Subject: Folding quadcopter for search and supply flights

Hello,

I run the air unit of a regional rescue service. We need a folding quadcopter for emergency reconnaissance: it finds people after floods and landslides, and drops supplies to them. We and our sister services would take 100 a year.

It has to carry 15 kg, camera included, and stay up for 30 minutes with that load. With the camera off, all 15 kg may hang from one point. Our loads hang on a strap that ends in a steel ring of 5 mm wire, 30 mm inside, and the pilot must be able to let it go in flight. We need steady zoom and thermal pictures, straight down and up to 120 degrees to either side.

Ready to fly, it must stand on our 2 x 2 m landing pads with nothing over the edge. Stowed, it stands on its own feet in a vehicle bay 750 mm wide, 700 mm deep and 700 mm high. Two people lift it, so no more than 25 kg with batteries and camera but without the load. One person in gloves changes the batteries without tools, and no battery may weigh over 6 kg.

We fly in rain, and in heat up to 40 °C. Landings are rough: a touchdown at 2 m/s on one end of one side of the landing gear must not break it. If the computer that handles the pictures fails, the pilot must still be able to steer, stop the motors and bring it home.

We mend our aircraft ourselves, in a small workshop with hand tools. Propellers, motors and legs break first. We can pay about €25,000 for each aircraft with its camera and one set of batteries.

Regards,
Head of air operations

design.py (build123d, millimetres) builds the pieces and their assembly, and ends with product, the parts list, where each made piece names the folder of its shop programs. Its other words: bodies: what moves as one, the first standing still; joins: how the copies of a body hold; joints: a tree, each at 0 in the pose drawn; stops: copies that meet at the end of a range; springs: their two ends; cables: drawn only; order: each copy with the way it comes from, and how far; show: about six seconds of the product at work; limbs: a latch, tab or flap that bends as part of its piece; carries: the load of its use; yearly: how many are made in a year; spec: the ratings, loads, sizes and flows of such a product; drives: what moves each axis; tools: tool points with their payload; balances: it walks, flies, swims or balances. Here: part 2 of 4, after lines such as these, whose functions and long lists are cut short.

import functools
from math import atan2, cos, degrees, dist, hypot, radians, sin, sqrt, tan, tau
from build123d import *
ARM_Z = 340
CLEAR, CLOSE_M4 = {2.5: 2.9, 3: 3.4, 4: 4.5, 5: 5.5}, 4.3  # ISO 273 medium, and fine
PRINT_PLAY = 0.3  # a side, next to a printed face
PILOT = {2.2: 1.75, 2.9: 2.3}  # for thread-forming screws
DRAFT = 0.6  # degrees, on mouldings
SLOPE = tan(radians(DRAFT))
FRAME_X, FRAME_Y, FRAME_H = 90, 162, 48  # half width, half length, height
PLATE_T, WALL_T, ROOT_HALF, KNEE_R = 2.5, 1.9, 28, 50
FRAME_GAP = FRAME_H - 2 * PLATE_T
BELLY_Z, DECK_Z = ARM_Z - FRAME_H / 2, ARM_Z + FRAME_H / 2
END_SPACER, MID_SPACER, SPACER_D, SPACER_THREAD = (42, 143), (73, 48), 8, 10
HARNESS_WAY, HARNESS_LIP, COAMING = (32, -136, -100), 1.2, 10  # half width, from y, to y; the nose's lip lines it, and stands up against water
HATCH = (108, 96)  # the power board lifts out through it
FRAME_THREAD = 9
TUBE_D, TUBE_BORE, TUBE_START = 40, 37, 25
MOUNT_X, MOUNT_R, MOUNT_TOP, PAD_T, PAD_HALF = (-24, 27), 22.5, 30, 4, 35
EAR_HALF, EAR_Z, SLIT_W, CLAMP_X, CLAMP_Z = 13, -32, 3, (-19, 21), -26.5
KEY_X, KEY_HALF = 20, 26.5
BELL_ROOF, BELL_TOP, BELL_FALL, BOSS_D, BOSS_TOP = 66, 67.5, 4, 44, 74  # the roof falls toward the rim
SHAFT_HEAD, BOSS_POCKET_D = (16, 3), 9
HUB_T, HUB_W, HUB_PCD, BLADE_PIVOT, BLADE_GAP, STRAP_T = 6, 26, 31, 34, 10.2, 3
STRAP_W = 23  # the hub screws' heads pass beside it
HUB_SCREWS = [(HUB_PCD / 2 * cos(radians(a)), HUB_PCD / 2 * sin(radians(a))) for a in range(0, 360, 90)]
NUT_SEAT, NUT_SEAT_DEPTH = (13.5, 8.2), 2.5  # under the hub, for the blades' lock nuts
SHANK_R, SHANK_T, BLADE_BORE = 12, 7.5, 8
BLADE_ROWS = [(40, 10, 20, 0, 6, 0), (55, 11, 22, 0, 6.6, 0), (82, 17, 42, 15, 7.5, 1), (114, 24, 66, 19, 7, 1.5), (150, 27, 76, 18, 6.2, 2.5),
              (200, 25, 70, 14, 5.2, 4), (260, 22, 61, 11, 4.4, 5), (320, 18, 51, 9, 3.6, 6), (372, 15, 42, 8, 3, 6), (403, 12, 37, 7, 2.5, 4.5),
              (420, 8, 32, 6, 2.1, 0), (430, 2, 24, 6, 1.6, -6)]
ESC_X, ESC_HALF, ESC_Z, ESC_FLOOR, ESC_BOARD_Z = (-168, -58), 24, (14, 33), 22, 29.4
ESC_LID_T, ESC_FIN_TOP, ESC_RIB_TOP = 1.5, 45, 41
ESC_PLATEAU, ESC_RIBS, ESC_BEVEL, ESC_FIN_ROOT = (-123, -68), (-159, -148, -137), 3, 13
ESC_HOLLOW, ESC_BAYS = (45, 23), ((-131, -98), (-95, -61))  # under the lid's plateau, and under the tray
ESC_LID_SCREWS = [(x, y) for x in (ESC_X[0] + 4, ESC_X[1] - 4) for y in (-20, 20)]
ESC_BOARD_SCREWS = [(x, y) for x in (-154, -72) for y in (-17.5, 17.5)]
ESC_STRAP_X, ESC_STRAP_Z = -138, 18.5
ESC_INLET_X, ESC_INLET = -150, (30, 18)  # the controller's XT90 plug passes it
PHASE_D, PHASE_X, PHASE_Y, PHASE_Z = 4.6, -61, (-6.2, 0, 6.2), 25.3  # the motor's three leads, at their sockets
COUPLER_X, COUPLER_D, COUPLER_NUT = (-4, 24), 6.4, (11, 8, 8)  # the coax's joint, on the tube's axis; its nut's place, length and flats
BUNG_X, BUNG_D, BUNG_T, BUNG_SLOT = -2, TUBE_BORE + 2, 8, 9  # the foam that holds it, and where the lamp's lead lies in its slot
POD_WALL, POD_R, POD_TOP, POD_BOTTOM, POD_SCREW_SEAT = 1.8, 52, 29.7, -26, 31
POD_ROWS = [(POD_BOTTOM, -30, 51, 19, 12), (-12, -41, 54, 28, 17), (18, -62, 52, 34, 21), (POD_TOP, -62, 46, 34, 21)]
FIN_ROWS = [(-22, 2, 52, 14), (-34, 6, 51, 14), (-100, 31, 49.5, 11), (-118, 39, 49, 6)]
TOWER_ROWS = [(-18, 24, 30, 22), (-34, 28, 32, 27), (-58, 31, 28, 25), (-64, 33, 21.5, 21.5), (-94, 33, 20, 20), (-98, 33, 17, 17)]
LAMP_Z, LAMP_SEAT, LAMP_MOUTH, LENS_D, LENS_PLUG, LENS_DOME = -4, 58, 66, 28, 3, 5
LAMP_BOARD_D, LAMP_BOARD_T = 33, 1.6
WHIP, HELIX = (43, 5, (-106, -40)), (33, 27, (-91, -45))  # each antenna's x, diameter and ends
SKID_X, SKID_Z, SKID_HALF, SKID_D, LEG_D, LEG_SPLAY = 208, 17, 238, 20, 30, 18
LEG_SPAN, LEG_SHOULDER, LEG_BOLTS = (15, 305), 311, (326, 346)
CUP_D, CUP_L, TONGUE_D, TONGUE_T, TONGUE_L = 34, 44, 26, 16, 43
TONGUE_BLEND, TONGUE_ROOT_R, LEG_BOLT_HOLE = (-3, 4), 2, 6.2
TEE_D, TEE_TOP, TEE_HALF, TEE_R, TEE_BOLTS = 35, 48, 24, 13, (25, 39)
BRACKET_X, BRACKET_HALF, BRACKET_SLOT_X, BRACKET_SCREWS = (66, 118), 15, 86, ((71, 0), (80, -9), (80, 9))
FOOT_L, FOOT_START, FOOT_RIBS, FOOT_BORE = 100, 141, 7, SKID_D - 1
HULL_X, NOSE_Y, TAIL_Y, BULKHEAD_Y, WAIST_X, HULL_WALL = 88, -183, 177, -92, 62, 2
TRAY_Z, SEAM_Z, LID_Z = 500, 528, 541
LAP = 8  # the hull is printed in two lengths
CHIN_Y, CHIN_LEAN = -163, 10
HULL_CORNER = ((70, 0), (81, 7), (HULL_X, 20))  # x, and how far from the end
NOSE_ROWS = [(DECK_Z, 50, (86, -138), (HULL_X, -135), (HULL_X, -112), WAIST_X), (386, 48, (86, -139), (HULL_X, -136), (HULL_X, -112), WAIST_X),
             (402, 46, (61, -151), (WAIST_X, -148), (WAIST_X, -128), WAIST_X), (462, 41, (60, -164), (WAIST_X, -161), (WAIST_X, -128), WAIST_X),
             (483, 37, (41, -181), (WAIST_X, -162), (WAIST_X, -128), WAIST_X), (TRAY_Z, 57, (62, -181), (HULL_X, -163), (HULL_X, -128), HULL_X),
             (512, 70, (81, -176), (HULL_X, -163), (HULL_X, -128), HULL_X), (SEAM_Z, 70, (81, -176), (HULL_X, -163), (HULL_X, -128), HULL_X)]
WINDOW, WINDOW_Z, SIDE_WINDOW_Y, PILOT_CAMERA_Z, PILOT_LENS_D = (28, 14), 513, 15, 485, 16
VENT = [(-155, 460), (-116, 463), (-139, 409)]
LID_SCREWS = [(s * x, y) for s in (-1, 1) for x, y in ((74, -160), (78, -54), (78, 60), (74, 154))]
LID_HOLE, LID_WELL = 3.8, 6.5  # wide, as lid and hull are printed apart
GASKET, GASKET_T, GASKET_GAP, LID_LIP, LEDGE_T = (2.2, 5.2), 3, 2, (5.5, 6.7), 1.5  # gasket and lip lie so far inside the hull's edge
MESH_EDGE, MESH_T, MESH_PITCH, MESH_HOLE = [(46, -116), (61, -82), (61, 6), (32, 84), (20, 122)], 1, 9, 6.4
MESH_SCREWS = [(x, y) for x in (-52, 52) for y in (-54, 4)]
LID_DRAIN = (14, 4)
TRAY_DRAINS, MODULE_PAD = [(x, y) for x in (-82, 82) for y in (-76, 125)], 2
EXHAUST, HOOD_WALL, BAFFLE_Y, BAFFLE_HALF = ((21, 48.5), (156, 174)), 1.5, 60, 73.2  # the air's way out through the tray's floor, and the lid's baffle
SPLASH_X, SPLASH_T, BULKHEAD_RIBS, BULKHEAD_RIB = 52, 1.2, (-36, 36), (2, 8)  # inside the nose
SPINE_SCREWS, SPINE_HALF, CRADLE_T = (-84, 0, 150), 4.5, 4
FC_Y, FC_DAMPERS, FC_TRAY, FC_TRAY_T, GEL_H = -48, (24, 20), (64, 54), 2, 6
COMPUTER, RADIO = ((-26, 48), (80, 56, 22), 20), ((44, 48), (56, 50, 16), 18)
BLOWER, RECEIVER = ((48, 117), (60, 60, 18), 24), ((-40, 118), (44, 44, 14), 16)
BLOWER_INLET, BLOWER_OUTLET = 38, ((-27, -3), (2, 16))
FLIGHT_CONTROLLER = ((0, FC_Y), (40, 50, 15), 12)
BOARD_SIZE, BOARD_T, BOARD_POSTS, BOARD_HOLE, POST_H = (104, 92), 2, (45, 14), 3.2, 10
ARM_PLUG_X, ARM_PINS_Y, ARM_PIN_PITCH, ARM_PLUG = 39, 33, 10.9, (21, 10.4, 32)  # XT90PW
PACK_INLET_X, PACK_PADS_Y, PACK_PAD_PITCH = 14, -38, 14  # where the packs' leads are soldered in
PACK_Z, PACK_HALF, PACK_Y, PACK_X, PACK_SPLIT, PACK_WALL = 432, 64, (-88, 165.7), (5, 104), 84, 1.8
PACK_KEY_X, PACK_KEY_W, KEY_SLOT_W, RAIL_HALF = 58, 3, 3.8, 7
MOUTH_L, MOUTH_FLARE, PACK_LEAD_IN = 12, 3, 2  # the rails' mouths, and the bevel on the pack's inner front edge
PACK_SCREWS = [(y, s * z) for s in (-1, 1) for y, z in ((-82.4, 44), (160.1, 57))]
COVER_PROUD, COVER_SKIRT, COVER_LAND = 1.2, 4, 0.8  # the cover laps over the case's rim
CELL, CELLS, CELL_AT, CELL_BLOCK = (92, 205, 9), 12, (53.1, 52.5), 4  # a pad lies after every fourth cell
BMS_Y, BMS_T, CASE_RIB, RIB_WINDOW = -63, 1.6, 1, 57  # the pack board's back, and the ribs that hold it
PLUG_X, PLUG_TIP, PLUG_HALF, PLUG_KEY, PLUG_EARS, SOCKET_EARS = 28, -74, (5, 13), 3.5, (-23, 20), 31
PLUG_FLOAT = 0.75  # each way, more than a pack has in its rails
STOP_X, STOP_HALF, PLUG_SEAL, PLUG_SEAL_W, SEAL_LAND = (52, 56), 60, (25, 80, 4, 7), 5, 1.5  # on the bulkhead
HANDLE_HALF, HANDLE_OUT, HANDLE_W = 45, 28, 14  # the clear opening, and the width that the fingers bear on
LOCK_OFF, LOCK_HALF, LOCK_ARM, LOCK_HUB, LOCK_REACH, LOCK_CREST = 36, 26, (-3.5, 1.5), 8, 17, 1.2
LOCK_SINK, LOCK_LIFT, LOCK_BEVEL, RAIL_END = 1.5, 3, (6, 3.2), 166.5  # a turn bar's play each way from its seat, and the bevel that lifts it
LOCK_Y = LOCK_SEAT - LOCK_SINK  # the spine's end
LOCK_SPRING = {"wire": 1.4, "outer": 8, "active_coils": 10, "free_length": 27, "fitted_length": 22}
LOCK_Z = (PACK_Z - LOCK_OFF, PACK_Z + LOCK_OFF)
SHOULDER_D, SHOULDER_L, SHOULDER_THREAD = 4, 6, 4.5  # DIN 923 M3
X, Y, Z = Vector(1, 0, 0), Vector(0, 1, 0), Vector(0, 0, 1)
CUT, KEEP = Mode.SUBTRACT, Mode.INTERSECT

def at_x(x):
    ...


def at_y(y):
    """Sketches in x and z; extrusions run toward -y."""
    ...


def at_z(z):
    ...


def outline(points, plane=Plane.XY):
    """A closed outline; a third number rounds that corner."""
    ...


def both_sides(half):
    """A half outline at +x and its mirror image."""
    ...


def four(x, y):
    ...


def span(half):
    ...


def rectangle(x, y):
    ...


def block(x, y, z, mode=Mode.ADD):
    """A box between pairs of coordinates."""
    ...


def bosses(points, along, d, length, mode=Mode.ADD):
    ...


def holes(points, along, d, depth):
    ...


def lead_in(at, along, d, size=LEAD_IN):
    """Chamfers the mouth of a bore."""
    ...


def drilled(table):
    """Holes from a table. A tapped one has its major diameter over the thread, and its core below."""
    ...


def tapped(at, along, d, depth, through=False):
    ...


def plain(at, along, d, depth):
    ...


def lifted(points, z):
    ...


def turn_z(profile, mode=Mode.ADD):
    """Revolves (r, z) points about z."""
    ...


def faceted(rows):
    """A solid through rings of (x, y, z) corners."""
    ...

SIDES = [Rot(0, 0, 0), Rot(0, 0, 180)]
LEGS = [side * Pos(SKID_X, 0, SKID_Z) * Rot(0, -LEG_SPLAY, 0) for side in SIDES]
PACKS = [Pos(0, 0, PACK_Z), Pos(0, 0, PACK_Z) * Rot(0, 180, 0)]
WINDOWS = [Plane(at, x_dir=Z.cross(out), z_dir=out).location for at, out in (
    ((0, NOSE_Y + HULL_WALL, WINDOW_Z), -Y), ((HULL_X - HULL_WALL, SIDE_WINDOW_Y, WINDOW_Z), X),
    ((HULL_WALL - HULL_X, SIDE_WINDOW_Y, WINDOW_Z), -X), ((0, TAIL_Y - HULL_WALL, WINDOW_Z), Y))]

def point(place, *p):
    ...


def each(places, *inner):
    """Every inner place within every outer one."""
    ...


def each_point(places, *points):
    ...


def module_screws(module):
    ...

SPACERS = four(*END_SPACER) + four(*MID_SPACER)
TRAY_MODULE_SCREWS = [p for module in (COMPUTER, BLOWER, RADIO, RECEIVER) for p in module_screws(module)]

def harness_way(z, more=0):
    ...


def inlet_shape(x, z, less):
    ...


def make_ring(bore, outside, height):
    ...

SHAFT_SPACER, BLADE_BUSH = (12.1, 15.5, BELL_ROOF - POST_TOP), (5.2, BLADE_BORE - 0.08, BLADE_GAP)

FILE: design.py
def make_blade_bush():
    return make_ring(*BLADE_BUSH)


HUB_TOP, HUB_POST_X, HUB_POST = BOSS_TOP + HUB_T, BLADE_PIVOT - SHANK_R - 0.05, (5, 6.5)
HUB_HOLES = [*(plain((x, y, HUB_TOP), -Z, CLEAR[4], HUB_T) for x, y in HUB_SCREWS), *(plain((x, 0, HUB_TOP), -Z, 5.1, HUB_T) for x in span(BLADE_PIVOT))]


def make_rotor_hub():
    """Its four posts carry the strap, and stop the blades when they are folded.
    The lock nuts are let into its underside, which holds their flats; each blade's bolt stands 2.1 out of the nylon, and 1.7 clear of the bell."""
    with BuildPart() as hub:
        with BuildSketch(at_z(BOSS_TOP)) as plan:
            SlotCenterToCenter(2 * BLADE_PIVOT, HUB_W)
            Circle(BOSS_D / 2)
            fillet([v for v in plan.vertices() if abs(hypot(v.X, v.Y) - BOSS_D / 2) < 0.01], 6)
        extrude(amount=HUB_T)
        with BuildSketch(at_z(HUB_TOP)):
            with Locations(four(HUB_POST_X - HUB_POST[0] / 2, SHANK_R - HUB_POST[1] / 2)):
                Rectangle(*HUB_POST)
        extrude(amount=BLADE_GAP)
        with BuildSketch(at_z(BOSS_TOP)):
            with Locations([(x, 0) for x in span(BLADE_PIVOT)]):
                SlotOverall(*NUT_SEAT)
        extrude(amount=NUT_SEAT_DEPTH, mode=CUT)
        holes([(0, 0, BOSS_TOP)], Z, SHAFT_HEAD[0], HUB_T)
        drilled(HUB_HOLES)
    return hub.part


def make_hub_strap():
    with BuildPart() as strap:
        with BuildSketch():
            SlotCenterToCenter(2 * BLADE_PIVOT, STRAP_W)
            SlotOverall(HUB_PCD + 9, 12, mode=CUT)
        extrude(amount=STRAP_T)
        holes([(x, 0, 0) for x in span(BLADE_PIVOT)], Z, 5.3, STRAP_T)
    return strap.part


def aerofoil(radius, nose, chord, pitch, thick, rise):
    """A section across the blade; it runs toward +y."""
    shaped, c, s, points = min(pitch / 6, 1), cos(radians(pitch)), sin(radians(pitch)), []
    for k in range(16):
        along = (1 - cos(tau * k / 16)) / 2
        up = thick / 2 * sin(tau * k / 16) * (1 + 0.55 * shaped * cos(tau * k / 16)) / (1 + 0.12 * shaped) + shaped * 0.12 * chord * along * (1 - along)
        points.append((radius - BLADE_PIVOT, nose - along * chord * c - up * s, rise + (0.3 - along) * chord * s + up * c))
    return Wire([Edge.make_spline(points, periodic=True, parameters=list(range(17)))])


def evenly(rows, count):
    """Rows at even steps, on curves through the given ones that never overshoot them."""
    steps = [hypot(b[0] - a[0], 2 * (b[5] - a[5]), b[2] - a[2]) for a, b in zip(rows, rows[1:])]
    rates = [[(v - u) / h for u, v in zip(a, b)] for a, b, h in zip(rows, rows[1:], steps)]
    slopes = [rates[0], *([2 * p * q / (p + q) if p * q > 0 else 0 for p, q in zip(a, b)] for a, b in zip(rates, rates[1:])), rates[-1]]
    for i in range(count):
        s, k = i * sum(steps) / (count - 1), 0
        while k < len(steps) - 1 and s > steps[k]:
            s, k = s - steps[k], k + 1
        t, h = s / steps[k], steps[k]
        yield [(1 + 2 * t) * (1 - t) ** 2 * a + t * (1 - t) ** 2 * h * p + t * t * (3 - 2 * t) * b + t * t * (t - 1) * h * q
               for a, b, p, q in zip(rows[k], rows[k + 1], slopes[k], slopes[k + 1])]


@functools.cache
def make_blade_ccw():
    with BuildPart() as blade:
        extrude(outline([(-SHANK_R, -SHANK_R, SHANK_R - 0.1), (14, -SHANK_R, 2), (14, SHANK_R, 2), (-SHANK_R, SHANK_R, SHANK_R - 0.1)]), SHANK_T / 2, both=True)
        holes([(0, 0, -SHANK_T)], Z, BLADE_BORE, 2 * SHANK_T)
        add(Solid.make_loft([aerofoil(*row) for row in evenly(BLADE_ROWS, 20)]))
    return blade.part


def make_blade_cw():
    return mirror(make_blade_ccw(), Plane.XZ)


def make_controller_tray():
    """Saddled on the tube; its spigot leads the wires out of the tube, keeps it from sliding, and stands up against water.
    The motor's plugs go in through the gap in its outer end, with the lid on. Rain runs out there, and through a notch in the inner end."""
    (x0, x1), (z0, z1) = ESC_X, ESC_Z
    with BuildPart() as tray:
        extrude(outline([(x0, -ESC_HALF, 3), (x1, -ESC_HALF, 3), (x1, ESC_HALF, 3), (x0, ESC_HALF, 3)], at_z(z0)), z1 - z0)
        extrude(outline(both_sides([(21.5, 2), (ESC_HALF - 1, z0)]), at_x(x0 + 1)), 5)
        holes([(x0, 0, 0)], X, TUBE_D, x1 - x0)
        block((x0 + 1.8, x1 - 1.8), span(ESC_HALF - 1.8), (ESC_FLOOR, z1), CUT)
        for bay in ESC_BAYS:
            block(bay, span(ESC_HALF - 1.8), (z0, ESC_FLOOR - 1.5), CUT)
        bosses(lifted(ESC_LID_SCREWS, ESC_FLOOR), Z, 6.4, z1 - ESC_FLOOR)
        bosses(lifted(ESC_BOARD_SCREWS, ESC_FLOOR), Z, 5, ESC_BOARD_Z - ESC_FLOOR)
        extrude(inlet_shape(ESC_INLET_X, ESC_FLOOR - 5.5, PRINT_PLAY), 8.5)
        extrude(inlet_shape(ESC_INLET_X, ESC_FLOOR - 5.5, 1.5), 8.5, mode=CUT)
        holes(lifted(ESC_LID_SCREWS, z1), -Z, PILOT[2.9], 9)
        holes(lifted(ESC_BOARD_SCREWS, ESC_BOARD_Z), -Z, PILOT[2.2], 6.5)
        for s in (1, -1):
            holes([(ESC_STRAP_X, s * ESC_HALF, ESC_STRAP_Z)], -s * Y, PILOT[2.9], 9)
        block((x1 - 2, x1), span(10), (ESC_FLOOR, z1), CUT)
        block((x0, x0 + 2), span(2.5), (z1 - 3, z1), CUT)
    return tray.part


ESC_MIDDLE, ESC_ROOF = sum(ESC_PLATEAU) / 2, ESC_FIN_TOP - ESC_LID_T
ESC_LID_HOLES = [plain((x, y, ESC_Z[1] + ESC_LID_T), -Z, 3.2, ESC_LID_T) for x, y in ESC_LID_SCREWS]


def make_controller_lid():
    """The controller's heat sink, in the rotor's wash: a hollow plateau with bevelled ends and finned flanks, and three ribs."""
    (x0, x1), top, (p0, p1) = ESC_X, ESC_Z[1] + ESC_LID_T, ESC_PLATEAU
    with BuildPart() as lid:
        extrude(outline([(x0, -ESC_HALF, 3), (x1, -ESC_HALF, 3), (x1, ESC_HALF, 3), (x0, ESC_HALF, 3)], at_z(ESC_Z[1])), ESC_LID_T)
        side = both_sides([((p1 - p0) / 2, top), ((p1 - p0) / 2, ESC_FIN_TOP - ESC_BEVEL), ((p1 - p0) / 2 - ESC_BEVEL, ESC_FIN_TOP)])
        extrude(Pos(ESC_MIDDLE, 0) * outline(side, at_y(0)), 20, both=True)
        with BuildSketch(at_z(top)):
            with Locations([(ESC_MIDDLE, y) for y in span(ESC_FIN_ROOT + 6)]):
                with GridLocations(6.6, 0, 7, 1):
                    SlotOverall(12, 4.4, rotation=90)
        extrude(amount=ESC_FIN_TOP - top, mode=CUT)
        with BuildSketch(at_z(ESC_Z[1])):
            with Locations((ESC_MIDDLE, 0)):
                RectangleRounded(*ESC_HOLLOW, 3.2)
        extrude(amount=ESC_ROOF - ESC_Z[1], mode=CUT)
        for x in ESC_RIBS:
            block((x, x + 6), span(19), (top, ESC_RIB_TOP))
        drilled(ESC_LID_HOLES)
    return lid.part


def make_controller_board():
    """Bought potted, with flying leads for power and bus; its switches stand up into the lid's plateau, under a gap pad."""
    with BuildPart() as board:
        block((-160, -66), span(21), (ESC_BOARD_Z - 2, ESC_Z[1] - 0.5))
        block((ESC_MIDDLE - 19, ESC_MIDDLE + 19), span(ESC_HOLLOW[1] / 2 - 1), (ESC_BOARD_Z, ESC_ROOF))  # switches and gap pad
        block((-132, -98), span(13), (ESC_FLOOR + 0.5, ESC_BOARD_Z))  # capacitors
        block((-78, PHASE_X), span(9.8), (ESC_FLOOR + 0.3, ESC_BOARD_Z))  # three bullet sockets
        holes(lifted(ESC_BOARD_SCREWS, ESC_BOARD_Z), -Z, 5.6, 2)
        holes(lifted(ESC_BOARD_SCREWS, ESC_BOARD_Z + 1.6), Z, 5.6, 2)
        holes(lifted(ESC_BOARD_SCREWS, ESC_BOARD_Z), Z, 2.5, 1.6)
    return board.part


def make_coax_coupler():
    """Bought: the antenna's SMA plug, screwed onto the jack of the arm's coax."""
    (x0, x1), (nut, length, flats) = COUPLER_X, COUPLER_NUT
    with BuildPart() as coupler:
        bosses([(x0, 0, 0)], X, COUPLER_D, x1 - x0)
        extrude(at_x(nut) * hexagon(flats, 0), length)
    return coupler.part


def make_tube_bung():
    """Holds the coax's joint clear of the carbon. The joint is made in the open, on 60 mm drawn from the arm's coil, and pushed in with it."""
    with BuildPart() as bung:
        with BuildSketch():
            Circle(BUNG_D / 2)
            Circle(COUPLER_D / 2 - 0.2, mode=CUT)
            with Locations((BUNG_SLOT + BUNG_D / 4, 0)):
                SlotCenterToCenter(BUNG_D / 2, 2, mode=CUT)
        extrude(amount=BUNG_T)
    return bung.part


def make_controller_strap():
    r, top = TUBE_D / 2, ESC_STRAP_Z + 4.5
    with BuildPart() as strap:
        with BuildSketch(at_x(ESC_STRAP_X - 4)):
            Circle(r + 2.4)
            Polygon(*both_sides([(r + 2.4, 0), (ESC_HALF + 2.3, ESC_Z[0] - 2), (ESC_HALF + 2.3, top)]), align=None)
            Polygon(*both_sides([(3, -r - 8), (4, -r)]), align=None)
            Circle(r, mode=CUT)
            Polygon(*both_sides([(r, 0), (ESC_HALF, ESC_Z[0] - 1.5), (ESC_HALF, top)]), align=None, mode=CUT)
        extrude(amount=8)
        holes([(ESC_STRAP_X, -30, ESC_STRAP_Z)], Y, 3.2, 60)
    return strap.part


def half_ring(side, z, tilt=0):
    """From the parting plane out through a side's corners, and back."""
    (x0, y0), (x1, y1) = side[0], side[-1]
    return [(x, y, z + tilt * SLOPE * y) for x, y in ((x0 - 2 * SLOPE * y0, 0), *side, (x1 + 2 * SLOPE * y1, 0))]


def pod_body(wall):
    rings = []
    for k, (z, x0, x1, half, tip) in enumerate(POD_ROWS):
        side = [(x0 + (1.2 if k else 0.5) * wall, half - 4 - wall), (x0 + 8 + wall / 2, half - 1.15 * wall), (x1 - 16 - wall / 2, half - 1.15 * wall), (x1 - wall, tip - wall / 2)]
        rings.append(half_ring(side, z + wall * (k == 0), k == 0))
    return faceted(rings)


def fin_body(wall):
    rings = []
    for k, (z, x0, x1, half) in enumerate(FIN_ROWS):
        x0, x1, half = x0 + 1.2 * wall, x1 - wall, half - wall
        side = [(x0, 0.25 * half), (0.42 * x0 + 0.58 * x1, half), (x1 - 0.1 * (x1 - x0), 0.8 * half), (x1, 0.35 * half)]
        rings.append(half_ring(side, z + wall * (k in (0, len(FIN_ROWS) - 1)), -1 if k == 0 else 1))
    return faceted(rings)


def tower_body(wall):
    sections = []
    for k, (z, x, a, b) in enumerate(TOWER_ROWS):
        lift = wall * (0.5 if k == len(TOWER_ROWS) - 2 else k in (0, len(TOWER_ROWS) - 1))
        plane = Plane((x, 0, z + lift), x_dir=X, z_dir=(0, SLOPE if k == 0 else -SLOPE, 1))
        sections.append(Wire.make_ellipse(a - 1.1 * wall + 0.01, b - 1.1 * wall, plane))
    return Solid.make_loft(sections, ruled=True)


# x and radius; inside, a groove takes the lamp's board, and the mouth its lens
LAMP_OUTSIDE = [(44, 21.2), (LAMP_SEAT, 19.5), (LAMP_MOUTH, 16)]
GROOVE_END, GROOVE_R, LEDGE_R = LAMP_SEAT + LAMP_BOARD_T + 0.3, LAMP_BOARD_D / 2 + 0.25, LAMP_BOARD_D / 2 - 1
LAMP_INSIDE = [(43, 19.5), (LAMP_SEAT - 1.5, 17.8), (LAMP_SEAT - 1.2, LEDGE_R), (LAMP_SEAT, LEDGE_R), (LAMP_SEAT, GROOVE_R), (GROOVE_END, GROOVE_R),
               (GROOVE_END, LEDGE_R), (LAMP_MOUTH - LENS_PLUG, LENS_D / 2 + 0.1), (LAMP_MOUTH, LENS_D / 2 + 0.1)]


@functools.cache
def pod_skin(tail, wall):
    """The +y half of the cowl under a motor, with its lamp and its fin or tower: the outside, or with a wall the room in it."""
    lamp = LAMP_INSIDE if wall else LAMP_OUTSIDE
    with BuildPart() as skin:
        turn_z([(0, 14.2 + wall), (POD_R - 6 - 0.35 * wall, 15.2 + wall), (POD_R - wall, 19 + 0.55 * wall), (POD_R - wall, POD_TOP), (0, POD_TOP)])
        revolve(outline([(lamp[0][0], LAMP_Z), *((x, LAMP_Z + r) for x, r in lamp), (LAMP_MOUTH, LAMP_Z)], Plane.XZ), Axis((0, 0, LAMP_Z), X))
        add(tail(wall))
        split(bisect_by=Plane.XZ, keep=Keep.BOTTOM)
        add(pod_body(wall))
        split(bisect_by=Plane((0, 0, POD_TOP - 0.01), z_dir=(0, SLOPE, 1)), keep=Keep.BOTTOM)
    return skin.part


def from_parting(points, height, mode):
    """Extrudes an outline in x and z out of the parting plane, with draft."""
    extrude(outline([(z, x, *r) for x, z, *r in points], Plane.ZX), height, taper=DRAFT, dir=Y, mode=mode)


@functools.cache
def pod_half(tail, antenna):
    """The pod slips over the mount, whose ears show through it. Two ribs hold the antenna.
    Lamp and antenna are plugged in while it hangs under the arm on the antenna's 150 mm lead."""
    x, d, (z0, z1) = antenna
    with BuildPart() as ribs:
        for z in (z0 + 10, z1 - 8):
            extrude(outline([(0, z - 0.45), (30, z - 0.45 - 30 * SLOPE), (30, z + 0.45 + 30 * SLOPE), (0, z + 0.45)], at_x(-10)), 80)
        add(pod_skin(tail, POD_WALL / 2), mode=KEEP)
        holes([(x, 0, z0)], Z, d + 0.2, z1 - z0)
        if tail is fin_body:
            from_parting(rectangle((x - d / 2 - 6, x), (z0, z1)), 1.8, CUT)  # rain runs past the ribs
    with BuildPart() as half:
        add(pod_skin(tail, 0))
        add(pod_skin(tail, POD_WALL), mode=CUT)
        add(ribs.part)
        bosses([(KEY_X, KEY_HALF + 0.05, 0)], Y, 9, POD_SCREW_SEAT - KEY_HALF - 0.05)
        holes([(KEY_X, 0, 0)], Y, CLEAR[4], POD_SCREW_SEAT)
        holes([(KEY_X, POD_SCREW_SEAT, 0)], Y, 9, 3)
        extrude(outline([(0, ESC_Z[0] - 1.3), (ESC_HALF + 0.4, ESC_Z[0] - 1), (ESC_HALF + 0.4, POD_TOP), (0, POD_TOP)], at_x(-70)), 26, mode=CUT)
        extrude(outline([(0, 0), (TUBE_D / 2 + 0.4, 0), (TUBE_D / 2 + 0.4, POD_TOP), (0, POD_TOP)], at_x(-70)), 45, mode=CUT)
        holes([(-70, 0, 0)], X, TUBE_D + 0.8, 45)
        from_parting(rectangle((MOUNT_X[0] - 0.5, MOUNT_X[1] + 0.5), (EAR_Z - 0.5, -15)), EAR_HALF + 2.6, CUT)
        for angle in range(35, 130, 22):  # drain notches
            middle, half_width = (POD_R - POD_WALL / 2) * cos(radians(angle)), 3.5 * sin(radians(angle))
            block((middle - half_width, middle + half_width), (0, POD_R), (POD_TOP - 3, POD_TOP), CUT)
        block((POD_R - 4, POD_R), (0, 3), (POD_TOP - 3, POD_TOP), CUT)
        if tail is fin_body:
            tip, inner, outer, _ = FIN_ROWS[-1]
            from_parting(rectangle((inner + 2.6, outer - 2.4), (tip - 1, tip + 3)), 2.5, CUT)  # and out at the fin's tip
    return half.part


def make_front_pod_left():
    """Its fin houses a radio antenna."""
    return pod_half(fin_body, WHIP)


def make_front_pod_right():
    return mirror(pod_half(fin_body, WHIP), Plane.XZ)


def make_rear_pod_left():
    """Its tower houses a positioning antenna."""
    return pod_half(tower_body, HELIX)


def make_rear_pod_right():
    return mirror(pod_half(tower_body, HELIX), Plane.XZ)


def make_antenna(antenna):
    x, d, (z0, z1) = antenna
    with BuildPart() as radome:
        bosses([(x, 0, z0)], Z, d, z1 - z0)
    return radome.part


def make_lamp_board():
    with BuildPart() as board:
        bosses([(0, 0, 0)], Z, LAMP_BOARD_D, LAMP_BOARD_T)
    return board.part


LENS_SPHERE = ((LENS_D / 2) ** 2 + LENS_DOME ** 2) / (2 * LENS_DOME)


def make_lamp_lens():
    with BuildPart() as lens:
        with BuildSketch(Plane.XZ):
            with BuildLine():
                Polyline((0, LENS_DOME), (0, -LENS_PLUG), (LENS_D / 2, -LENS_PLUG), (LENS_D / 2, 0))
                RadiusArc((LENS_D / 2, 0), (0, LENS_DOME), -LENS_SPHERE)
            make_face()
        revolve(axis=Axis.Z)
    return lens.part


# ================================================================ Landing gear

LEG_BOLT_PLACES = [(x, z - ARM_Z) for x, _, z in (point(LEGS[0], 0, 0, s) for s in LEG_BOLTS)]
BRACKET_HOLES = [tapped((x, y, s * FRAME_GAP / 2), -s * Z, 4, FRAME_THREAD) for s in (1, -1) for x, y in BRACKET_SCREWS]
BRACKET_BORES = [plain((x, BRACKET_HALF, z), -Y, d, 2 * BRACKET_HALF) for x, z, d in ((76, 0, 15), *((*place, LEG_BOLT_HOLE) for place in LEG_BOLT_PLACES))]


def make_leg_bracket():
    """Stands between the plates; its fork takes the leg's tongue."""
    (x0, x1), h = BRACKET_X, FRAME_GAP / 2
    with BuildPart() as bracket:
        extrude(outline([(x0, -h), (x1, -h, 3), (x1 - 8, h - 5, 9), (FRAME_X, h), (x0, h)], at_y(0)), BRACKET_HALF, both=True)
        block((BRACKET_SLOT_X, x1), span(TONGUE_T / 2 + 0.05), span(h), CUT)
        drilled(BRACKET_BORES + BRACKET_HOLES)
    return bracket.part


CUP_OUTSIDE = [(CUP_D / 2 - 0.5, -CUP_L), (CUP_D / 2, 0.5 - CUP_L), (CUP_D / 2, TONGUE_BLEND[0]), (TONGUE_D / 2, TONGUE_BLEND[1]),
               (TONGUE_D / 2, TONGUE_L - 2), (TONGUE_D / 2 - 2, TONGUE_L)]
CUP_INSIDE = [(LEG_D / 2 + 0.1, LEG_SPAN[1] - LEG_SHOULDER), (LEG_D / 2 + 0.1, 0.5 - CUP_L), (LEG_D / 2 + 0.6, -CUP_L)]
TONGUE_HOLES = [plain((0, -TONGUE_T / 2, s - LEG_SHOULDER), Y, LEG_BOLT_HOLE, TONGUE_T) for s in LEG_BOLTS]


def make_leg_socket():
    """Its tongue has 970 mm3 fore and aft, and yields at 470 N m; a touchdown on one skid's end at 2 m/s gives 250."""
    with BuildPart() as socket:
        turn_z([(0, CUP_INSIDE[0][1]), *CUP_INSIDE, *CUP_OUTSIDE, (0, TONGUE_L)])
        for s in (1, -1):
            flat = [(s * TONGUE_T / 2, 0, TONGUE_ROOT_R), (s * TONGUE_D, 0), (s * TONGUE_D, TONGUE_L), (s * TONGUE_T / 2, TONGUE_L)]
            extrude(outline(flat, at_x(0)), TONGUE_D, both=True, mode=CUT)
        drilled(TONGUE_HOLES)
    return socket.part


LEG_SEAT, SKID_SEAT = LEG_D + 0.2, SKID_D + 0.2  # with their glue gaps
TEE_HOLES = [plain((0, -TEE_D / 2, z), Y, 4.2, TEE_D) for z in TEE_BOLTS]


def make_skid_tee():
    with BuildPart() as tee:
        with BuildSketch(at_y(0)):
            Circle(TEE_R)
            Rectangle(2 * TEE_R, TEE_R, align=(Align.CENTER, Align.MIN))
        extrude(amount=TEE_HALF, both=True)
        bosses([(0, 0, TEE_R)], Z, TEE_D, TEE_TOP - TEE_R)
        holes([(0, 0, LEG_SPAN[0])], Z, LEG_SEAT, TEE_TOP)
        holes([(0, -TEE_HALF, 0)], Y, SKID_SEAT, 2 * TEE_HALF)
        lead_in((0, 0, TEE_TOP), -Z, LEG_SEAT)
        for s in (1, -1):
            lead_in((0, s * TEE_HALF, 0), -s * Y, SKID_SEAT)
        drilled(TEE_HOLES)
    return tee.part


def make_leg_tube():
    with BuildPart() as tube:
        add(make_ring(LEG_D - 3, LEG_D, LEG_SPAN[1] - LEG_SPAN[0]))
        holes([(0, -LEG_D, z - LEG_SPAN[0]) for z in TEE_BOLTS], Y, 4.2, 2 * LEG_D)
    return tube.part


def make_skid_sleeve():
    """Ribbed rubber, stretched over the skid's end."""
    step, profile = (FOOT_L - 6) / (FOOT_RIBS - 1), []
    for k in range(FOOT_RIBS):
        profile += [(SKID_Z - 3, k * step), (SKID_Z, k * step + 1.5, 1), (SKID_Z, k * step + 4.5, 1), (SKID_Z - 3, k * step + 6)]
    with BuildPart() as sleeve:
        turn_z([(FOOT_BORE / 2, 0), *profile, (FOOT_BORE / 2, FOOT_L)])
    return sleeve.part


# ================================================================ Hull

def hull_plan(inset, y0=None):
    """The tray's outline; from y0 back, if that is given."""
    corner = [(x - inset * k, back + inset * m) for (x, back), (k, m) in zip(HULL_CORNER, ((0.3, 1), (0.75, 0.75), (1, 0.25)))]
    front = [(x, NOSE_Y + back) for x, back in corner] if y0 is None else [(HULL_X - inset, y0)]
    return both_sides([*front, *((x, TAIL_Y - back) for x, back in reversed(corner))])


def rim(outer, inner, z):
    """A band round the hull, between two distances from its edge."""
    return outline(hull_plan(outer), at_z(z)) - outline(hull_plan(inner), at_z(z))


def nose_face(z):
    return max(NOSE_Y, CHIN_Y - (z - DECK_Z) * tan(radians(CHIN_LEAN)))


def nose_body(wall):
    """The nose's outside, or with a wall the room in it."""
    rings = []
    for (z, half, cheek, side, heel, back), lift in zip(NOSE_ROWS, (1.25, -1, -1, 0, 1, 1.2, 1, 1)):
        y = nose_face(z) if z < 480 else NOSE_Y
        ring = [(half - 0.3 * wall, y + wall), (cheek[0] - 0.75 * wall, cheek[1] + 0.9 * wall), (side[0] - wall, side[1] + 0.6 * wall),
                (heel[0] - wall, heel[1] - wall / 2), (back - wall, BULKHEAD_Y - 1.25 * wall)]
        rings.append(lifted(both_sides(ring), z + lift * wall))
    return faceted(rings)


def window_shape(play):
    with BuildSketch() as sketch:
        SlotOverall(WINDOW[0] + play, WINDOW[1] + play)
    return sketch.sketch


def vent_shape(x, more):
    with BuildSketch(at_x(x)) as sketch:
        add(outline([(y, z, 1.5) for y, z in VENT]))
        offset(amount=more)
    return sketch.sketch


def pack_end(x, end):
    """Where a pack's front (0) or rear (1) face lies, with its draft."""
    return PACK_Y[end] + (1 - 2 * end) * SLOPE * abs(x - PACK_KEY_X)


def rail(x, y0, y1, foot, face):
    """A pack slides on its face, which falls away toward the mouth at y1."""
    low = foot + (face - foot) / 3
    extrude(outline([(y0, foot), (y1, foot), (y1, low), (y1 - MOUTH_L, face), (y0, face)], at_x(x)), RAIL_HALF, both=True)


def key_slot(x, y1, z0, z1):
    """For a pack's key, flared at its mouth."""
    half = KEY_SLOT_W / 2
    extrude(Pos(x, 0, z0) * outline(both_sides([(half, BULKHEAD_Y), (half, y1 - MOUTH_L), (half + MOUTH_FLARE, y1)])), z1 - z0, dir=Z, mode=CUT)


PLUG_WASHER = 0.5
PLUG_SEAT = BULKHEAD_Y + PLUG_WASHER - SHOULDER_L  # the back of the pads that the plugs float on
TRAY_FLOOR, BOSS_Z = TRAY_Z + HULL_WALL, SEAM_Z + GASKET_GAP
MODULE_Z = TRAY_FLOOR + MODULE_PAD
SEAL_LANDS = each(PACKS, Pos(PLUG_X, BULKHEAD_Y) * Rot(-90, 0, 0))
PLUG_SCREWS = each_point(PACKS, *((PLUG_X, BULKHEAD_Y, z) for z in PLUG_EARS))

@functools.cache
def hull_shell():
    """The faceted nose and the avionics tray that roofs the packs.
    The blower draws 2.5 l/s in at the nose's grilles and through the fins of computer and radio, and blows it out under the tail: 33 W warm it by 11 K."""
    chin = Plane((0, CHIN_Y, DECK_Z), x_dir=X, z_dir=(0, -cos(radians(CHIN_LEAN)), -sin(radians(CHIN_LEAN))))
    with BuildPart() as hull:
        add(nose_body(0))
        extrude(outline(hull_plan(0, BULKHEAD_Y), at_z(TRAY_Z)), SEAM_Z - TRAY_Z)
        extrude(outline(both_sides([(8, 471), (13, 476), (15, 494), (52, 517), (47, 523)]), at_y(NOSE_Y + 4)), 4.6)  # the raised shield round the lenses
        add(nose_body(HULL_WALL), mode=CUT)
        extrude(outline(hull_plan(HULL_WALL, BULKHEAD_Y - 5), at_z(TRAY_Z + HULL_WALL)), SEAM_Z - TRAY_Z, mode=CUT)
        for s in (1, -1):
            for foot, top, height in ((7, 5.5, 58), (20, 17, 54), (33, 29, 36)):  # chin flutes
                extrude(outline([(s * (foot - 1), 8), (s * (foot + 1), 8), (s * (top + 0.7), height), (s * (top - 0.7), height)], chin), 0.8, both=True, mode=CUT)
            extrude(outline([(s * 22, 493), (s * 40, 499), (s * 42, 502), (s * 23, 495.5)], at_y(NOSE_Y + 0.8)), 1, mode=CUT)  # brow slits
            ledge = WAIST_X - HULL_WALL  # the grille's frame and seat
            extrude(vent_shape(s * WAIST_X, 3), 0.8, both=True)
            extrude(vent_shape(s * ledge, 1.5), 1.5, both=True)
            extrude(vent_shape(s * ledge, -1.2), 3, both=True, mode=CUT)
            extrude(vent_shape(s * (ledge + 2), 0), 2, both=True, mode=CUT)
            extrude(vent_shape(s * SPLASH_X, 4), SPLASH_T / 2, both=True)  # rain that is drawn in runs down this plate to the drain
            bosses([(s * SPLASH_X, y, z + (1.5 if z > PACK_Z else 0)) for y, z in VENT], s * X, 3, ledge - 1.4 - SPLASH_X)
            rail(s * PACK_KEY_X, BULKHEAD_Y + 4, RAIL_END, TRAY_Z, PACK_Z + PACK_HALF + 0.7)
            key_slot(s * PACK_KEY_X, RAIL_END, PACK_Z + PACK_HALF, TRAY_Z)
            holes([(s * HULL_X, -124, DECK_Z + 4.3)], -s * X, 4, 4)  # drains the nose
        for x, y in LID_SCREWS:
            s, foot = (1 if x > 0 else -1), 514 if y < BULKHEAD_Y else TRAY_Z + 1
            bosses([(x, y, foot)], Z, 8.6, BOSS_Z - foot)
            block((x, s * (HULL_X - 1.6)), (y - 1, y + 1), (foot, SEAM_Z))
        extrude(rim(1, LID_LIP[1], SEAM_Z - LEDGE_T), LEDGE_T)  # the gasket's ledge, and the lip inside it
        extrude(rim(*LID_LIP, SEAM_Z), GASKET_GAP - PRINT_PLAY)
        holes(lifted(LID_SCREWS, BOSS_Z), -Z, 4, 7)
        block(span(11), (NOSE_Y + 1.9, NOSE_Y + 5), (PILOT_CAMERA_Z - 9, PILOT_CAMERA_Z + 10))
        holes([(0, NOSE_Y - 1, PILOT_CAMERA_Z)], Y, PILOT_LENS_D + 2 * PRINT_PLAY, 7)
        for place in WINDOWS:
            extrude(place * Pos(0, 0, -1) * window_shape(0), 5, mode=CUT)
        for x in span(PLUG_X):
            block((x - 10, x + 10), (PLUG_SEAT, BULKHEAD_Y - 1), (PACK_Z - 30, PACK_Z + 30))
            wide, high = (half + PLUG_FLOAT + PRINT_PLAY for half in PLUG_HALF)
            block((x - wide, x + wide), (PLUG_SEAT, BULKHEAD_Y), (PACK_Z - high, PACK_Z + high), CUT)
        for z in BULKHEAD_RIBS:
            block(span(WAIST_X - 1), (BULKHEAD_Y - 2.5 - BULKHEAD_RIB[1], BULKHEAD_Y - 1), (PACK_Z + z - BULKHEAD_RIB[0] / 2, PACK_Z + z + BULKHEAD_RIB[0] / 2))
        holes(PLUG_SCREWS, -Y, SHOULDER_D + 2 * PLUG_FLOAT, SHOULDER_L)
        extrude(harness_way(DECK_Z - PLATE_T - 0.5, HARNESS_LIP), PLATE_T + 0.5 + COAMING)
        extrude(harness_way(DECK_Z), COAMING, both=True, mode=CUT)
        for module in (COMPUTER, RADIO, BLOWER, RECEIVER):  # each stands on two ribs, clear of the floor
            for x, y in module_screws(module):
                block((x - module[1][0] / 2, x + module[1][0] / 2), (y - 3.5, y + 3.5), (TRAY_FLOOR, MODULE_Z))
        (x0, x1), mouth, top = EXHAUST[0], BLOWER[0][1] + BLOWER[1][1] / 2 + PRINT_PLAY, MODULE_Z + BLOWER_OUTLET[1][1]
        block((x0 - HOOD_WALL, x1 + HOOD_WALL), (mouth, TAIL_Y - 1), (TRAY_FLOOR, top + HOOD_WALL))  # this hood leads the blower's air down and out
        block((x0, x1), (mouth, EXHAUST[1][1]), (MODULE_Z, top), CUT)
        block(*EXHAUST, (TRAY_Z, MODULE_Z), CUT)
        holes(lifted(TRAY_DRAINS, TRAY_Z), Z, 3, HULL_WALL)
        holes([(x, -END_SPACER[1], DECK_Z) for x in span(END_SPACER[0])], Z, CLEAR[4], 4)
        holes(lifted([*TRAY_MODULE_SCREWS, *((0, y) for y in SPINE_SCREWS)], TRAY_Z), Z, CLEAR[3], MODULE_Z - TRAY_Z)
    return hull.part


def make_nose():
    """Its tongues are bonded into the tray. Each pack is pressed against a ridge at the edge of its bulkhead, so plug and seal lie right whatever the pack's length."""
    land = make_plug_seal(SEAL_LAND)
    with BuildPart() as nose:
        add(hull_shell())
        split(bisect_by=at_y(BULKHEAD_Y))
        for s in (1, -1):
            wall = HULL_X - HULL_WALL
            block((s * (wall - 1.5), s * wall), (BULKHEAD_Y - LAP, BULKHEAD_Y + LAP), (TRAY_Z + HULL_WALL, SEAM_Z - 2))
            block((s * 10, s * wall), (BULKHEAD_Y - 2.5, BULKHEAD_Y + LAP), (TRAY_Z + HULL_WALL, TRAY_Z + HULL_WALL + 1.5))
            block([s * x for x in STOP_X], (BULKHEAD_Y, pack_end(STOP_X[1], 0)), (PACK_Z - STOP_HALF, PACK_Z + STOP_HALF))
        add([place * land for place in SEAL_LANDS])
    return nose.part


def make_avionics_tray():
    with BuildPart() as tray:
        add(hull_shell())
        split(bisect_by=at_y(BULKHEAD_Y), keep=Keep.BOTTOM)
    return tray.part


def mesh_edge(inset):
    last = len(MESH_EDGE) - 1
    return both_sides([(x - inset * (0.7 if k in (0, last) else 1.03), y + inset * ((k == 0) - (k == last))) for k, (x, y) in enumerate(MESH_EDGE)])


LID_SEAT = BOSS_Z + 4


def make_lid():
    """The mesh shades a closed pan, so no rain reaches the avionics. The pan drains at the tail; in a tilt it spills over the outside.
    Its bosses stop on the hull's when the gasket is squeezed by a third. Its baffle leaves the air no way but through the fins."""
    under, floor, tail, (wide, high) = SEAM_Z + 3.5, SEAM_Z + 4.7, MESH_EDGE[-1][1] - 3, LID_DRAIN
    outside = faceted([lifted(hull_plan(inset), z) for inset, z in ((0, SEAM_Z), (0.8, SEAM_Z + 4), (5, LID_Z - 3), (13, LID_Z))])
    with BuildPart() as lid:
        add(outside)
        add(faceted([lifted(hull_plan(inset), z) for inset, z in ((1.9, SEAM_Z - 1), (2.7, SEAM_Z + 3.4), (6.2, LID_Z - 4.6), (13.5, LID_Z - 1.9))]), mode=CUT)
        extrude(outline(mesh_edge(1.5), at_z(under)), LID_Z - 1 - under)
        block(span(wide / 2 + 1.5), (tail, TAIL_Y), (under, LID_Z - 1))
        extrude(rim(1.2, LID_LIP[1], BOSS_Z), LEDGE_T)
        bosses(lifted(LID_SCREWS, BOSS_Z), Z, 8.6, LID_Z - BOSS_Z)
        block(span(BAFFLE_HALF), (BAFFLE_Y - 0.6, BAFFLE_Y + 0.6), (BOSS_Z, LID_Z - 1))
        add(outside, mode=KEEP)
        extrude(outline(hull_plan(1.9), at_z(SEAM_Z)), GASKET_GAP, mode=CUT)
        (x, _), (width, _, height), _ = COMPUTER
        left, right, lane, over, low = x - width / 2 - 1, x + width / 2 + 1, TRAY_FLOOR + 10, MODULE_Z + height + 1, MODULE_Z + RADIO[1][2] + 1
        edge = [(-BAFFLE_HALF, lane), (left, lane), (left, over), (right, over), (right, low), (BAFFLE_HALF, low), (BAFFLE_HALF, BOSS_Z), (-BAFFLE_HALF, BOSS_Z)]
        extrude(outline(edge, at_y(BAFFLE_Y)), 0.6, both=True)
        extrude(outline(mesh_edge(3), at_z(floor)), 12, mode=CUT)
        extrude(outline(mesh_edge(-0.4), at_z(LID_Z - MESH_T)), 2, mode=CUT)
        block(span(wide / 2), (tail - 1, TAIL_Y), (floor, floor + high), CUT)
        bosses(lifted(MESH_SCREWS, floor), Z, 6.5, LID_Z - MESH_T - floor)
        holes(lifted(MESH_SCREWS, LID_Z - MESH_T), -Z, PILOT[2.9], 6.5)
        for x in span(54):
            extrude(outline([(x - 1.2, 60, 1), (x + 1.2, 60, 1), (x + 1.2, 128, 1), (x - 1.2, 128, 1)], at_z(LID_Z - 0.8)), 1, mode=CUT)
        holes(lifted(LID_SCREWS, LID_SEAT), Z, LID_WELL, 12)
        holes(lifted(LID_SCREWS, BOSS_Z), Z, LID_HOLE, 12)
    return lid.part


def make_lid_gasket():
    """Closed-cell EPDM sponge in one piece, stuck to the hull's ledge."""
    with BuildPart() as gasket:
        extrude(rim(*GASKET, 0), GASKET_T)
    return gasket.part


def make_plug_seal(thick=PLUG_SEAL[2]):
    """Closed-cell EPDM sponge on a land round a plug and its screws; the pack squeezes it by 30 %."""
    width, length, _, corner = PLUG_SEAL
    with BuildPart() as seal:
        with BuildSketch():
            RectangleRounded(width, length, corner)
            offset(amount=-PLUG_SEAL_W, mode=CUT)
        extrude(amount=thick)
    return seal.part


def mesh_holes():
    edge, points = mesh_edge(7)[:len(MESH_EDGE)], []
    for row in range(-14, 16):
        y = row * MESH_PITCH * sqrt(3) / 2
        for (x0, y0), (x1, y1) in zip(edge, edge[1:]):
            if y0 <= y < y1:
                half = x0 + (x1 - x0) * (y - y0) / (y1 - y0)
                points += [(x, y) for x in ((k + row % 2 / 2) * MESH_PITCH for k in range(-8, 8)) if abs(x) <= half]
    return [p for p in points if all(dist(p, screw) > 7.5 for screw in MESH_SCREWS)]


def make_lid_mesh():
    with BuildPart() as mesh:
        cell = hexagon(MESH_HOLE, 0).wire().rotate(Axis.Z, 30)
        edge = outline([(*p, 3) for p in mesh_edge(0)]).wire()
        eye = Wire.make_circle(CLEAR[3] / 2)
        add(Solid.extrude(Face(edge, [*(Pos(p) * cell for p in mesh_holes()), *(Pos(p) * eye for p in MESH_SCREWS)]), Z * MESH_T), clean=False)
    return mesh.part


def make_sensor_window():
    with BuildPart() as window:
        extrude(window_shape(-2 * PRINT_PLAY), HULL_WALL)
    return window.part


def make_vent_grille():
    """Lies on a ledge in the waist's wall, flush with it."""
    middle = Vector(0, sum(p[0] for p in VENT) / 3, sum(p[1] for p in VENT) / 3)
    with BuildPart() as grille:
        with BuildSketch(at_x(0)):
            add(outline([(y, z, 1.5) for y, z in VENT]))
            offset(amount=-PRINT_PLAY)
            with Locations((middle.Y, middle.Z - 3)):
                with GridLocations(0, 4.5, 1, 8):
                    slots = Rectangle(50, 2.6, mode=Mode.PRIVATE)
            add(slots & offset(outline([(y, z, 3) for y, z in VENT]), -2.5, mode=Mode.PRIVATE), mode=CUT)
        extrude(amount=HULL_WALL / 2, both=True)
    return grille.part


CRADLE_SCREWS = [p for p in SPACERS if p[1] > BULKHEAD_Y]
LOCKS = [Plane((0, LOCK_Y, z), x_dir=X, z_dir=Y).location for z in LOCK_Z]


def make_pack_cradle():
    """The spine between the packs, which carries the tray, and the rails that the packs slide on. Its floor closes the hatch."""
    top = DECK_Z + CRADLE_T
    with BuildPart() as cradle:
        block(span(1.3), (BULKHEAD_Y + 0.3, LOCK_Y), (DECK_Z, TRAY_Z))
        for y0, y1 in ((-74, -12), (12, 68), (78, 138)):
            for z0, z1 in ((top + 8, PACK_Z - 4), (PACK_Z + 4, TRAY_Z - 10)):
                extrude(outline([(y0, z0, 8), (y1, z0, 8), (y1, z1, 8), (y0, z1, 8)], at_x(0)), 2, both=True, mode=CUT)
        for z0, z1 in ((DECK_Z, top), (TRAY_Z - 2.5, TRAY_Z)):
            block(span(SPINE_HALF), (BULKHEAD_Y + 0.3, LOCK_Y), (z0, z1))
        bosses([(0, y, DECK_Z) for y in SPINE_SCREWS], Z, 7, TRAY_Z - DECK_Z)
        block(span(SPINE_HALF), (LOCK_Y - 3, LOCK_Y), (DECK_Z, TRAY_Z))
        bosses([(0, LOCK_Y, z) for z in LOCK_Z], -Y, 8.5, 9)
        block(span(HATCH[0] / 2), span(HATCH[1] / 2), (DECK_Z, DECK_Z + 1.2))
        for x, y in CRADLE_SCREWS:
            block((0, max(abs(x) + 6, PACK_KEY_X) * x / abs(x)), (y - 6.5, y + 6.5), (DECK_Z, top))
        for x in span(PACK_KEY_X):
            rail(x, BULKHEAD_Y + 4, FRAME_Y, DECK_Z, top)
            key_slot(x, FRAME_Y, DECK_Z + 1.1, top)
        low, high = LOCK_ARM
        for place in each(LOCKS, *SIDES):  # these lugs stop each turn bar, shut and open
            extrude(place * outline([(high, -12), (SPINE_HALF, -12), (SPINE_HALF, low), (high + 1.4, low), (high, low - 1.7)]), LOCK_SINK + LOCK_LIFT + 2)
        with Locations(lifted(CRADLE_SCREWS, top)):
            CounterSinkHole(CLEAR[4] / 2, 4.6, CRADLE_T, 90)
        holes([(0, y, TRAY_Z) for y in SPINE_SCREWS], -Z, PILOT[2.9], 13)
        holes([(0, LOCK_Y, z) for z in LOCK_Z], -Y, 4, 7)
    return cradle.part


LOCK_T, LOCK_FIN, LOCK_RELIEF, LOCK_SHANK_D, LOCK_GUIDE_D, LOCK_HEAD = 6, 6, 3, 3.6, 5, (4, 2, 7)  # the head's height, and its hexagon's depth and flats
LOCK_HOLE = plain((0, 0, LOCK_T), -Z, LOCK_SHANK_D + 0.6, LOCK_T)  # the bar rocks in it, and so presses on both packs alike


def make_pack_lock():
    """A balanced turn bar behind both packs, sprung toward them. A quarter turn takes it up their bevels and over a crest into its seat.
    It presses with 68 N, and follows packs that are 1.5 shorter or 1.8 longer than their bay; scatter and warmth come to -1.25 and +1.45.
    Upright, it lies within the spine, and the packs come out."""
    low, high = LOCK_ARM
    with BuildPart() as lock:
        with BuildSketch() as plan:
            Circle(LOCK_HUB / 2)
            for side in SIDES:
                add(side * outline([(0, low), (LOCK_HALF, low, 2), (LOCK_HALF, high, 2), (0, high)]))
            fillet([v for v in plan.vertices() if abs(hypot(v.X, v.Y) - LOCK_HUB / 2) < 0.01], 2.1)
        extrude(amount=LOCK_T)
        with BuildSketch(at_z(LOCK_T)):
            with Locations([(s * (LOCK_HALF - 9.5), s * (low + high) / 2) for s in (1, -1)]):
                SlotOverall(16, 3)
        extrude(amount=LOCK_FIN)
        for s in (1, -1):
            block((s * LOCK_REACH, s * LOCK_HALF), span(LOCK_HUB), (0, LOCK_RELIEF), CUT)
        drilled([LOCK_HOLE])
    return lock.part


LOCK_STOP_Z, LOCK_HEAD_Z = (LOCK_SINK + LOCK_T + rise for rise in (LOCK_LIFT, LOCK_SPRING["fitted_length"]))
LOCK_PIN_TOP, LOCK_THREAD_L, LOCK_UNDERCUT = LOCK_HEAD_Z + LOCK_HEAD[0], 6, (2.3, 1)
LOCK_PIN = [(1.1, -LOCK_THREAD_L), (1.5, 0.4 - LOCK_THREAD_L), (1.5, 0), (LOCK_SHANK_D / 2, 0), (LOCK_SHANK_D / 2, LOCK_STOP_Z), (LOCK_GUIDE_D / 2, LOCK_STOP_Z),
            (LOCK_GUIDE_D / 2, LOCK_HEAD_Z), (LOCK_HUB / 2 + 0.25, LOCK_HEAD_Z), (LOCK_HUB / 2 + 0.25, LOCK_PIN_TOP)]


def make_lock_pin():
    """The bar turns and slides on its shank. Its step stops the bar before the spring closes up."""
    (_, depth, flats), (neck, width) = LOCK_HEAD, LOCK_UNDERCUT
    with BuildPart() as pin:
        turn_z([(0, -LOCK_THREAD_L), *LOCK_PIN[:-1], (LOCK_PIN[-1][0], LOCK_PIN_TOP - depth), (0, LOCK_PIN_TOP - depth)])
        turn_z(rectangle((neck / 2, LOCK_SHANK_D), (-width, 0)), CUT)
        extrude(hexagon(flats, LOCK_PIN_TOP - depth), depth)
    return pin.part


def make_lock_spring():
    return make_ring(LOCK_SPRING["outer"] - 2 * LOCK_SPRING["wire"], LOCK_SPRING["outer"], LOCK_SPRING["fitted_length"])


FC_TRAY_Z = TRAY_Z + HULL_WALL + GEL_H


def make_controller_shelf():
    with BuildPart() as shelf:
        with BuildSketch():
            RectangleRounded(*FC_TRAY, 6)
        extrude(amount=FC_TRAY_T)
        holes([(0, y, 0) for y in span(FLIGHT_CONTROLLER[2])], Z, CLEAR[3], FC_TRAY_T)
    return shelf.part


def make_power_board():
    with BuildPart() as board:
        with BuildSketch():
            RectangleRounded(*BOARD_SIZE, 4)
        extrude(amount=BOARD_T)
        holes(lifted(four(*BOARD_POSTS), 0), Z, BOARD_HOLE, BOARD_T)
        holes([(x + pin, y, 0) for x, y in four(ARM_PLUG_X, ARM_PINS_Y) for pin in span(ARM_PIN_PITCH / 2)], Z, 3.8, BOARD_T)
        holes([(x + pad, PACK_PADS_Y, 0) for x in span(PACK_INLET_X) for pad in span(PACK_PAD_PITCH / 2)], Z, 4.4, BOARD_T)  # 8 AWG
    return board.part


# ================================================================ Packs

def pack_section(x, inset):
    (y0, y1), z = PACK_Y, PACK_HALF - inset
    return outline([(y, s * z, 3.5 - inset) for y, s in ((y0 + inset, -1), (y1 - inset, -1), (y1 - inset, 1), (y0 + inset, 1))], at_x(x))


def cones(points, along, d, length, taper, mode=Mode.ADD):
    """Bosses or wells that narrow from d by the draft; with taper -1 they widen."""
    add([Solid.make_cone(d / 2, d / 2 - taper * SLOPE * length, length, Plane(p, z_dir=along)) for p in points], mode=mode)


def pack_room(x, wall=PACK_WALL - 0.1):
    """The inside of case and cover, round the screws' posts; it narrows away from their seam."""
    draft = SLOPE * abs(x - PACK_SPLIT)
    inset, r, (front, low), (rear, high) = wall + draft, 4 + draft, *PACK_SCREWS[2:]
    y0, y1, z = PACK_Y[0] + inset, PACK_Y[1] - inset, PACK_HALF - inset
    half = [(y0, low - r), (front + r, low - r, r - 0.2), (front + r, low + r, r - 0.2), (y0, low + r), (y0, z, 1.5), (rear - r, z), (rear - r, high - r, r - 0.2), (y1, high - r)]
    return outline([*half, *((p[0], -p[1], *p[2:]) for p in reversed(half))], at_x(x))


def lock_bevel(wall):
    """What lies beyond the bevel on a pack's inner rear edge, or beyond the wall under it."""
    (wide, deep), x = LOCK_BEVEL, PACK_X[0]
    y = pack_end(x + wide, 1) - deep - wall * hypot(1, deep / wide)
    return extrude(outline([(x - wide, y - deep), (x + 2 * wide, y + 2 * deep), (x - wide, y + 2 * deep)]), PACK_HALF + 1, both=True, mode=Mode.PRIVATE)


def case_room():
    return loft([pack_room(PACK_X[0] + PACK_WALL), pack_room(PACK_SPLIT)], ruled=True, mode=Mode.PRIVATE) - lock_bevel(PACK_WALL)


def cover_room():
    """With the rebate that the case's rim goes into."""
    rebate = loft([pack_section(PACK_SPLIT - COVER_SKIRT, -0.05), pack_section(PACK_SPLIT, 0)], ruled=True, mode=Mode.PRIVATE)
    return (loft([pack_room(x, COVER_LAND) for x in (PACK_SPLIT, PACK_X[1])], ruled=True, mode=Mode.PRIVATE) & cover_body(PACK_WALL)) + rebate


PLUG_WINDOW = (PLUG_X - PLUG_HALF[0] - 1, PLUG_X + PLUG_HALF[0] + 1), (PACK_Y[0] - 1, PACK_Y[0] + 3), span(PLUG_HALF[1] + 1)
SOCKET_SCREWS = [(PLUG_X, pack_end(PLUG_X, 0), z) for z in span(SOCKET_EARS)]


def post_channel(y, z):
    """Cores out a screw's post."""
    ends = []  # open to the pack's end, so that a rib of the mould forms it and no slender pin
    for x in (PACK_X[0], PACK_SPLIT - 14):
        with BuildSketch(at_x(x)) as end:
            with Locations((y + (5 if y > 0 else -5), z)):
                SlotCenterToCenter(10, 6.6 - 2 * SLOPE * (x - PACK_X[0]))
        ends.append(end.sketch)
    return loft(ends, ruled=True, mode=Mode.PRIVATE)


RIB_FOOT_X = PACK_X[0] + 1
RIB_FOOT = CASE_RIB / 2 + SLOPE * (PACK_KEY_X - RIB_FOOT_X)
# y, and x of the sill: two ribs make the board's slot, and the third stops the cells
CASE_RIBS = [(BMS_Y - BMS_T - 0.15 - RIB_FOOT, 12), (BMS_Y + 0.15 + RIB_FOOT, 12), (CELL_AT[1] - CELL[1] / 2 - 0.15 - RIB_FOOT, 18)]


def case_rib(y, sill):
    """Across the case's floor, and up two of its walls."""
    wide = RIB_WINDOW + SLOPE * (PACK_KEY_X - sill)
    with BuildPart() as rib:
        extrude(outline([(RIB_FOOT_X, y - RIB_FOOT), (PACK_KEY_X, y - CASE_RIB / 2), (PACK_KEY_X, y + CASE_RIB / 2), (RIB_FOOT_X, y + RIB_FOOT)]), PACK_HALF - 1.2, both=True)
        extrude(outline([(sill, -RIB_WINDOW, 3), (PACK_KEY_X, -wide), (PACK_KEY_X, wide), (sill, RIB_WINDOW, 3)], at_y(y)), 3, both=True, mode=CUT)
    return rib.part


def lock_crest(z):
    """What a turn bar rides over into its seat. It runs out to the parting, with the draft of the face under it."""
    foot = -LOCK_ARM[1] - 0.2
    section = [(-0.5, foot - 6), (0, foot - 6), (LOCK_CREST, foot - 2.3), (LOCK_CREST, foot - 1.7), (0, foot), (-0.5, foot)]
    return faceted([[(x, pack_end(x, 1) + h, z + along) for h, along in section] for x in (PACK_X[0], PACK_KEY_X)])


def handle_band(thick):
    with BuildSketch(at_x(PACK_KEY_X)) as band:
        for more, mode in ((thick, Mode.ADD), (0, CUT)):
            y0, y1, z = PACK_Y[1] - 1, PACK_Y[1] + HANDLE_OUT + more, HANDLE_HALF + more
            add(outline([(y0, -z), (y1, -z, 10 + more), (y1, z, 10 + more), (y0, z)]), mode=mode)
    return band.sketch


def make_pack_case():
    """Open toward the cover, and widest along its keys; turned over, the pack serves the other side."""
    (x0, _), (y0, y1), half = PACK_X, PACK_Y, PACK_KEY_W / 2
    with BuildPart() as case:
        loft([pack_section(x, SLOPE * abs(x - PACK_KEY_X)) for x in (x0, PACK_KEY_X, PACK_SPLIT)], ruled=True)
        extrude(Pos(PACK_KEY_X, 0) * outline(both_sides([(0.5, y0 + 4), (half, y0 + 10), (half, y1 - 4)])), PACK_HALF + 2.5, both=True)  # pointed keys
        edge = pack_end(x0, 0)
        extrude(outline([(x0 - 1, edge - 1), (x0 + PACK_LEAD_IN + 1, edge - 1), (x0 - 1, edge + PACK_LEAD_IN + 1)]), PACK_HALF, both=True, mode=CUT)
        add([lock_crest(z) for z in span(LOCK_OFF)])
        add(lock_bevel(0), mode=CUT)
        for thick, width in ((2.5, HANDLE_W), (7.5, 2.2)):  # the handle's flange and web, half in each side of the mould
            extrude(handle_band(thick), width / 2, both=True, taper=DRAFT)
        add(case_room(), mode=CUT)
        add([case_rib(*rib) for rib in CASE_RIBS])
        add([post_channel(y, z) for y, z in PACK_SCREWS], mode=CUT)
        cones([(PACK_SPLIT, y, z) for y, z in PACK_SCREWS], -X, PILOT[2.9] + 0.1, 12, 1, CUT)
        block(*PLUG_WINDOW, CUT)
        holes([(x, PLUG_WINDOW[1][0], z) for x, _, z in SOCKET_SCREWS], Y, CLEAR[3], 4)
    return case.part
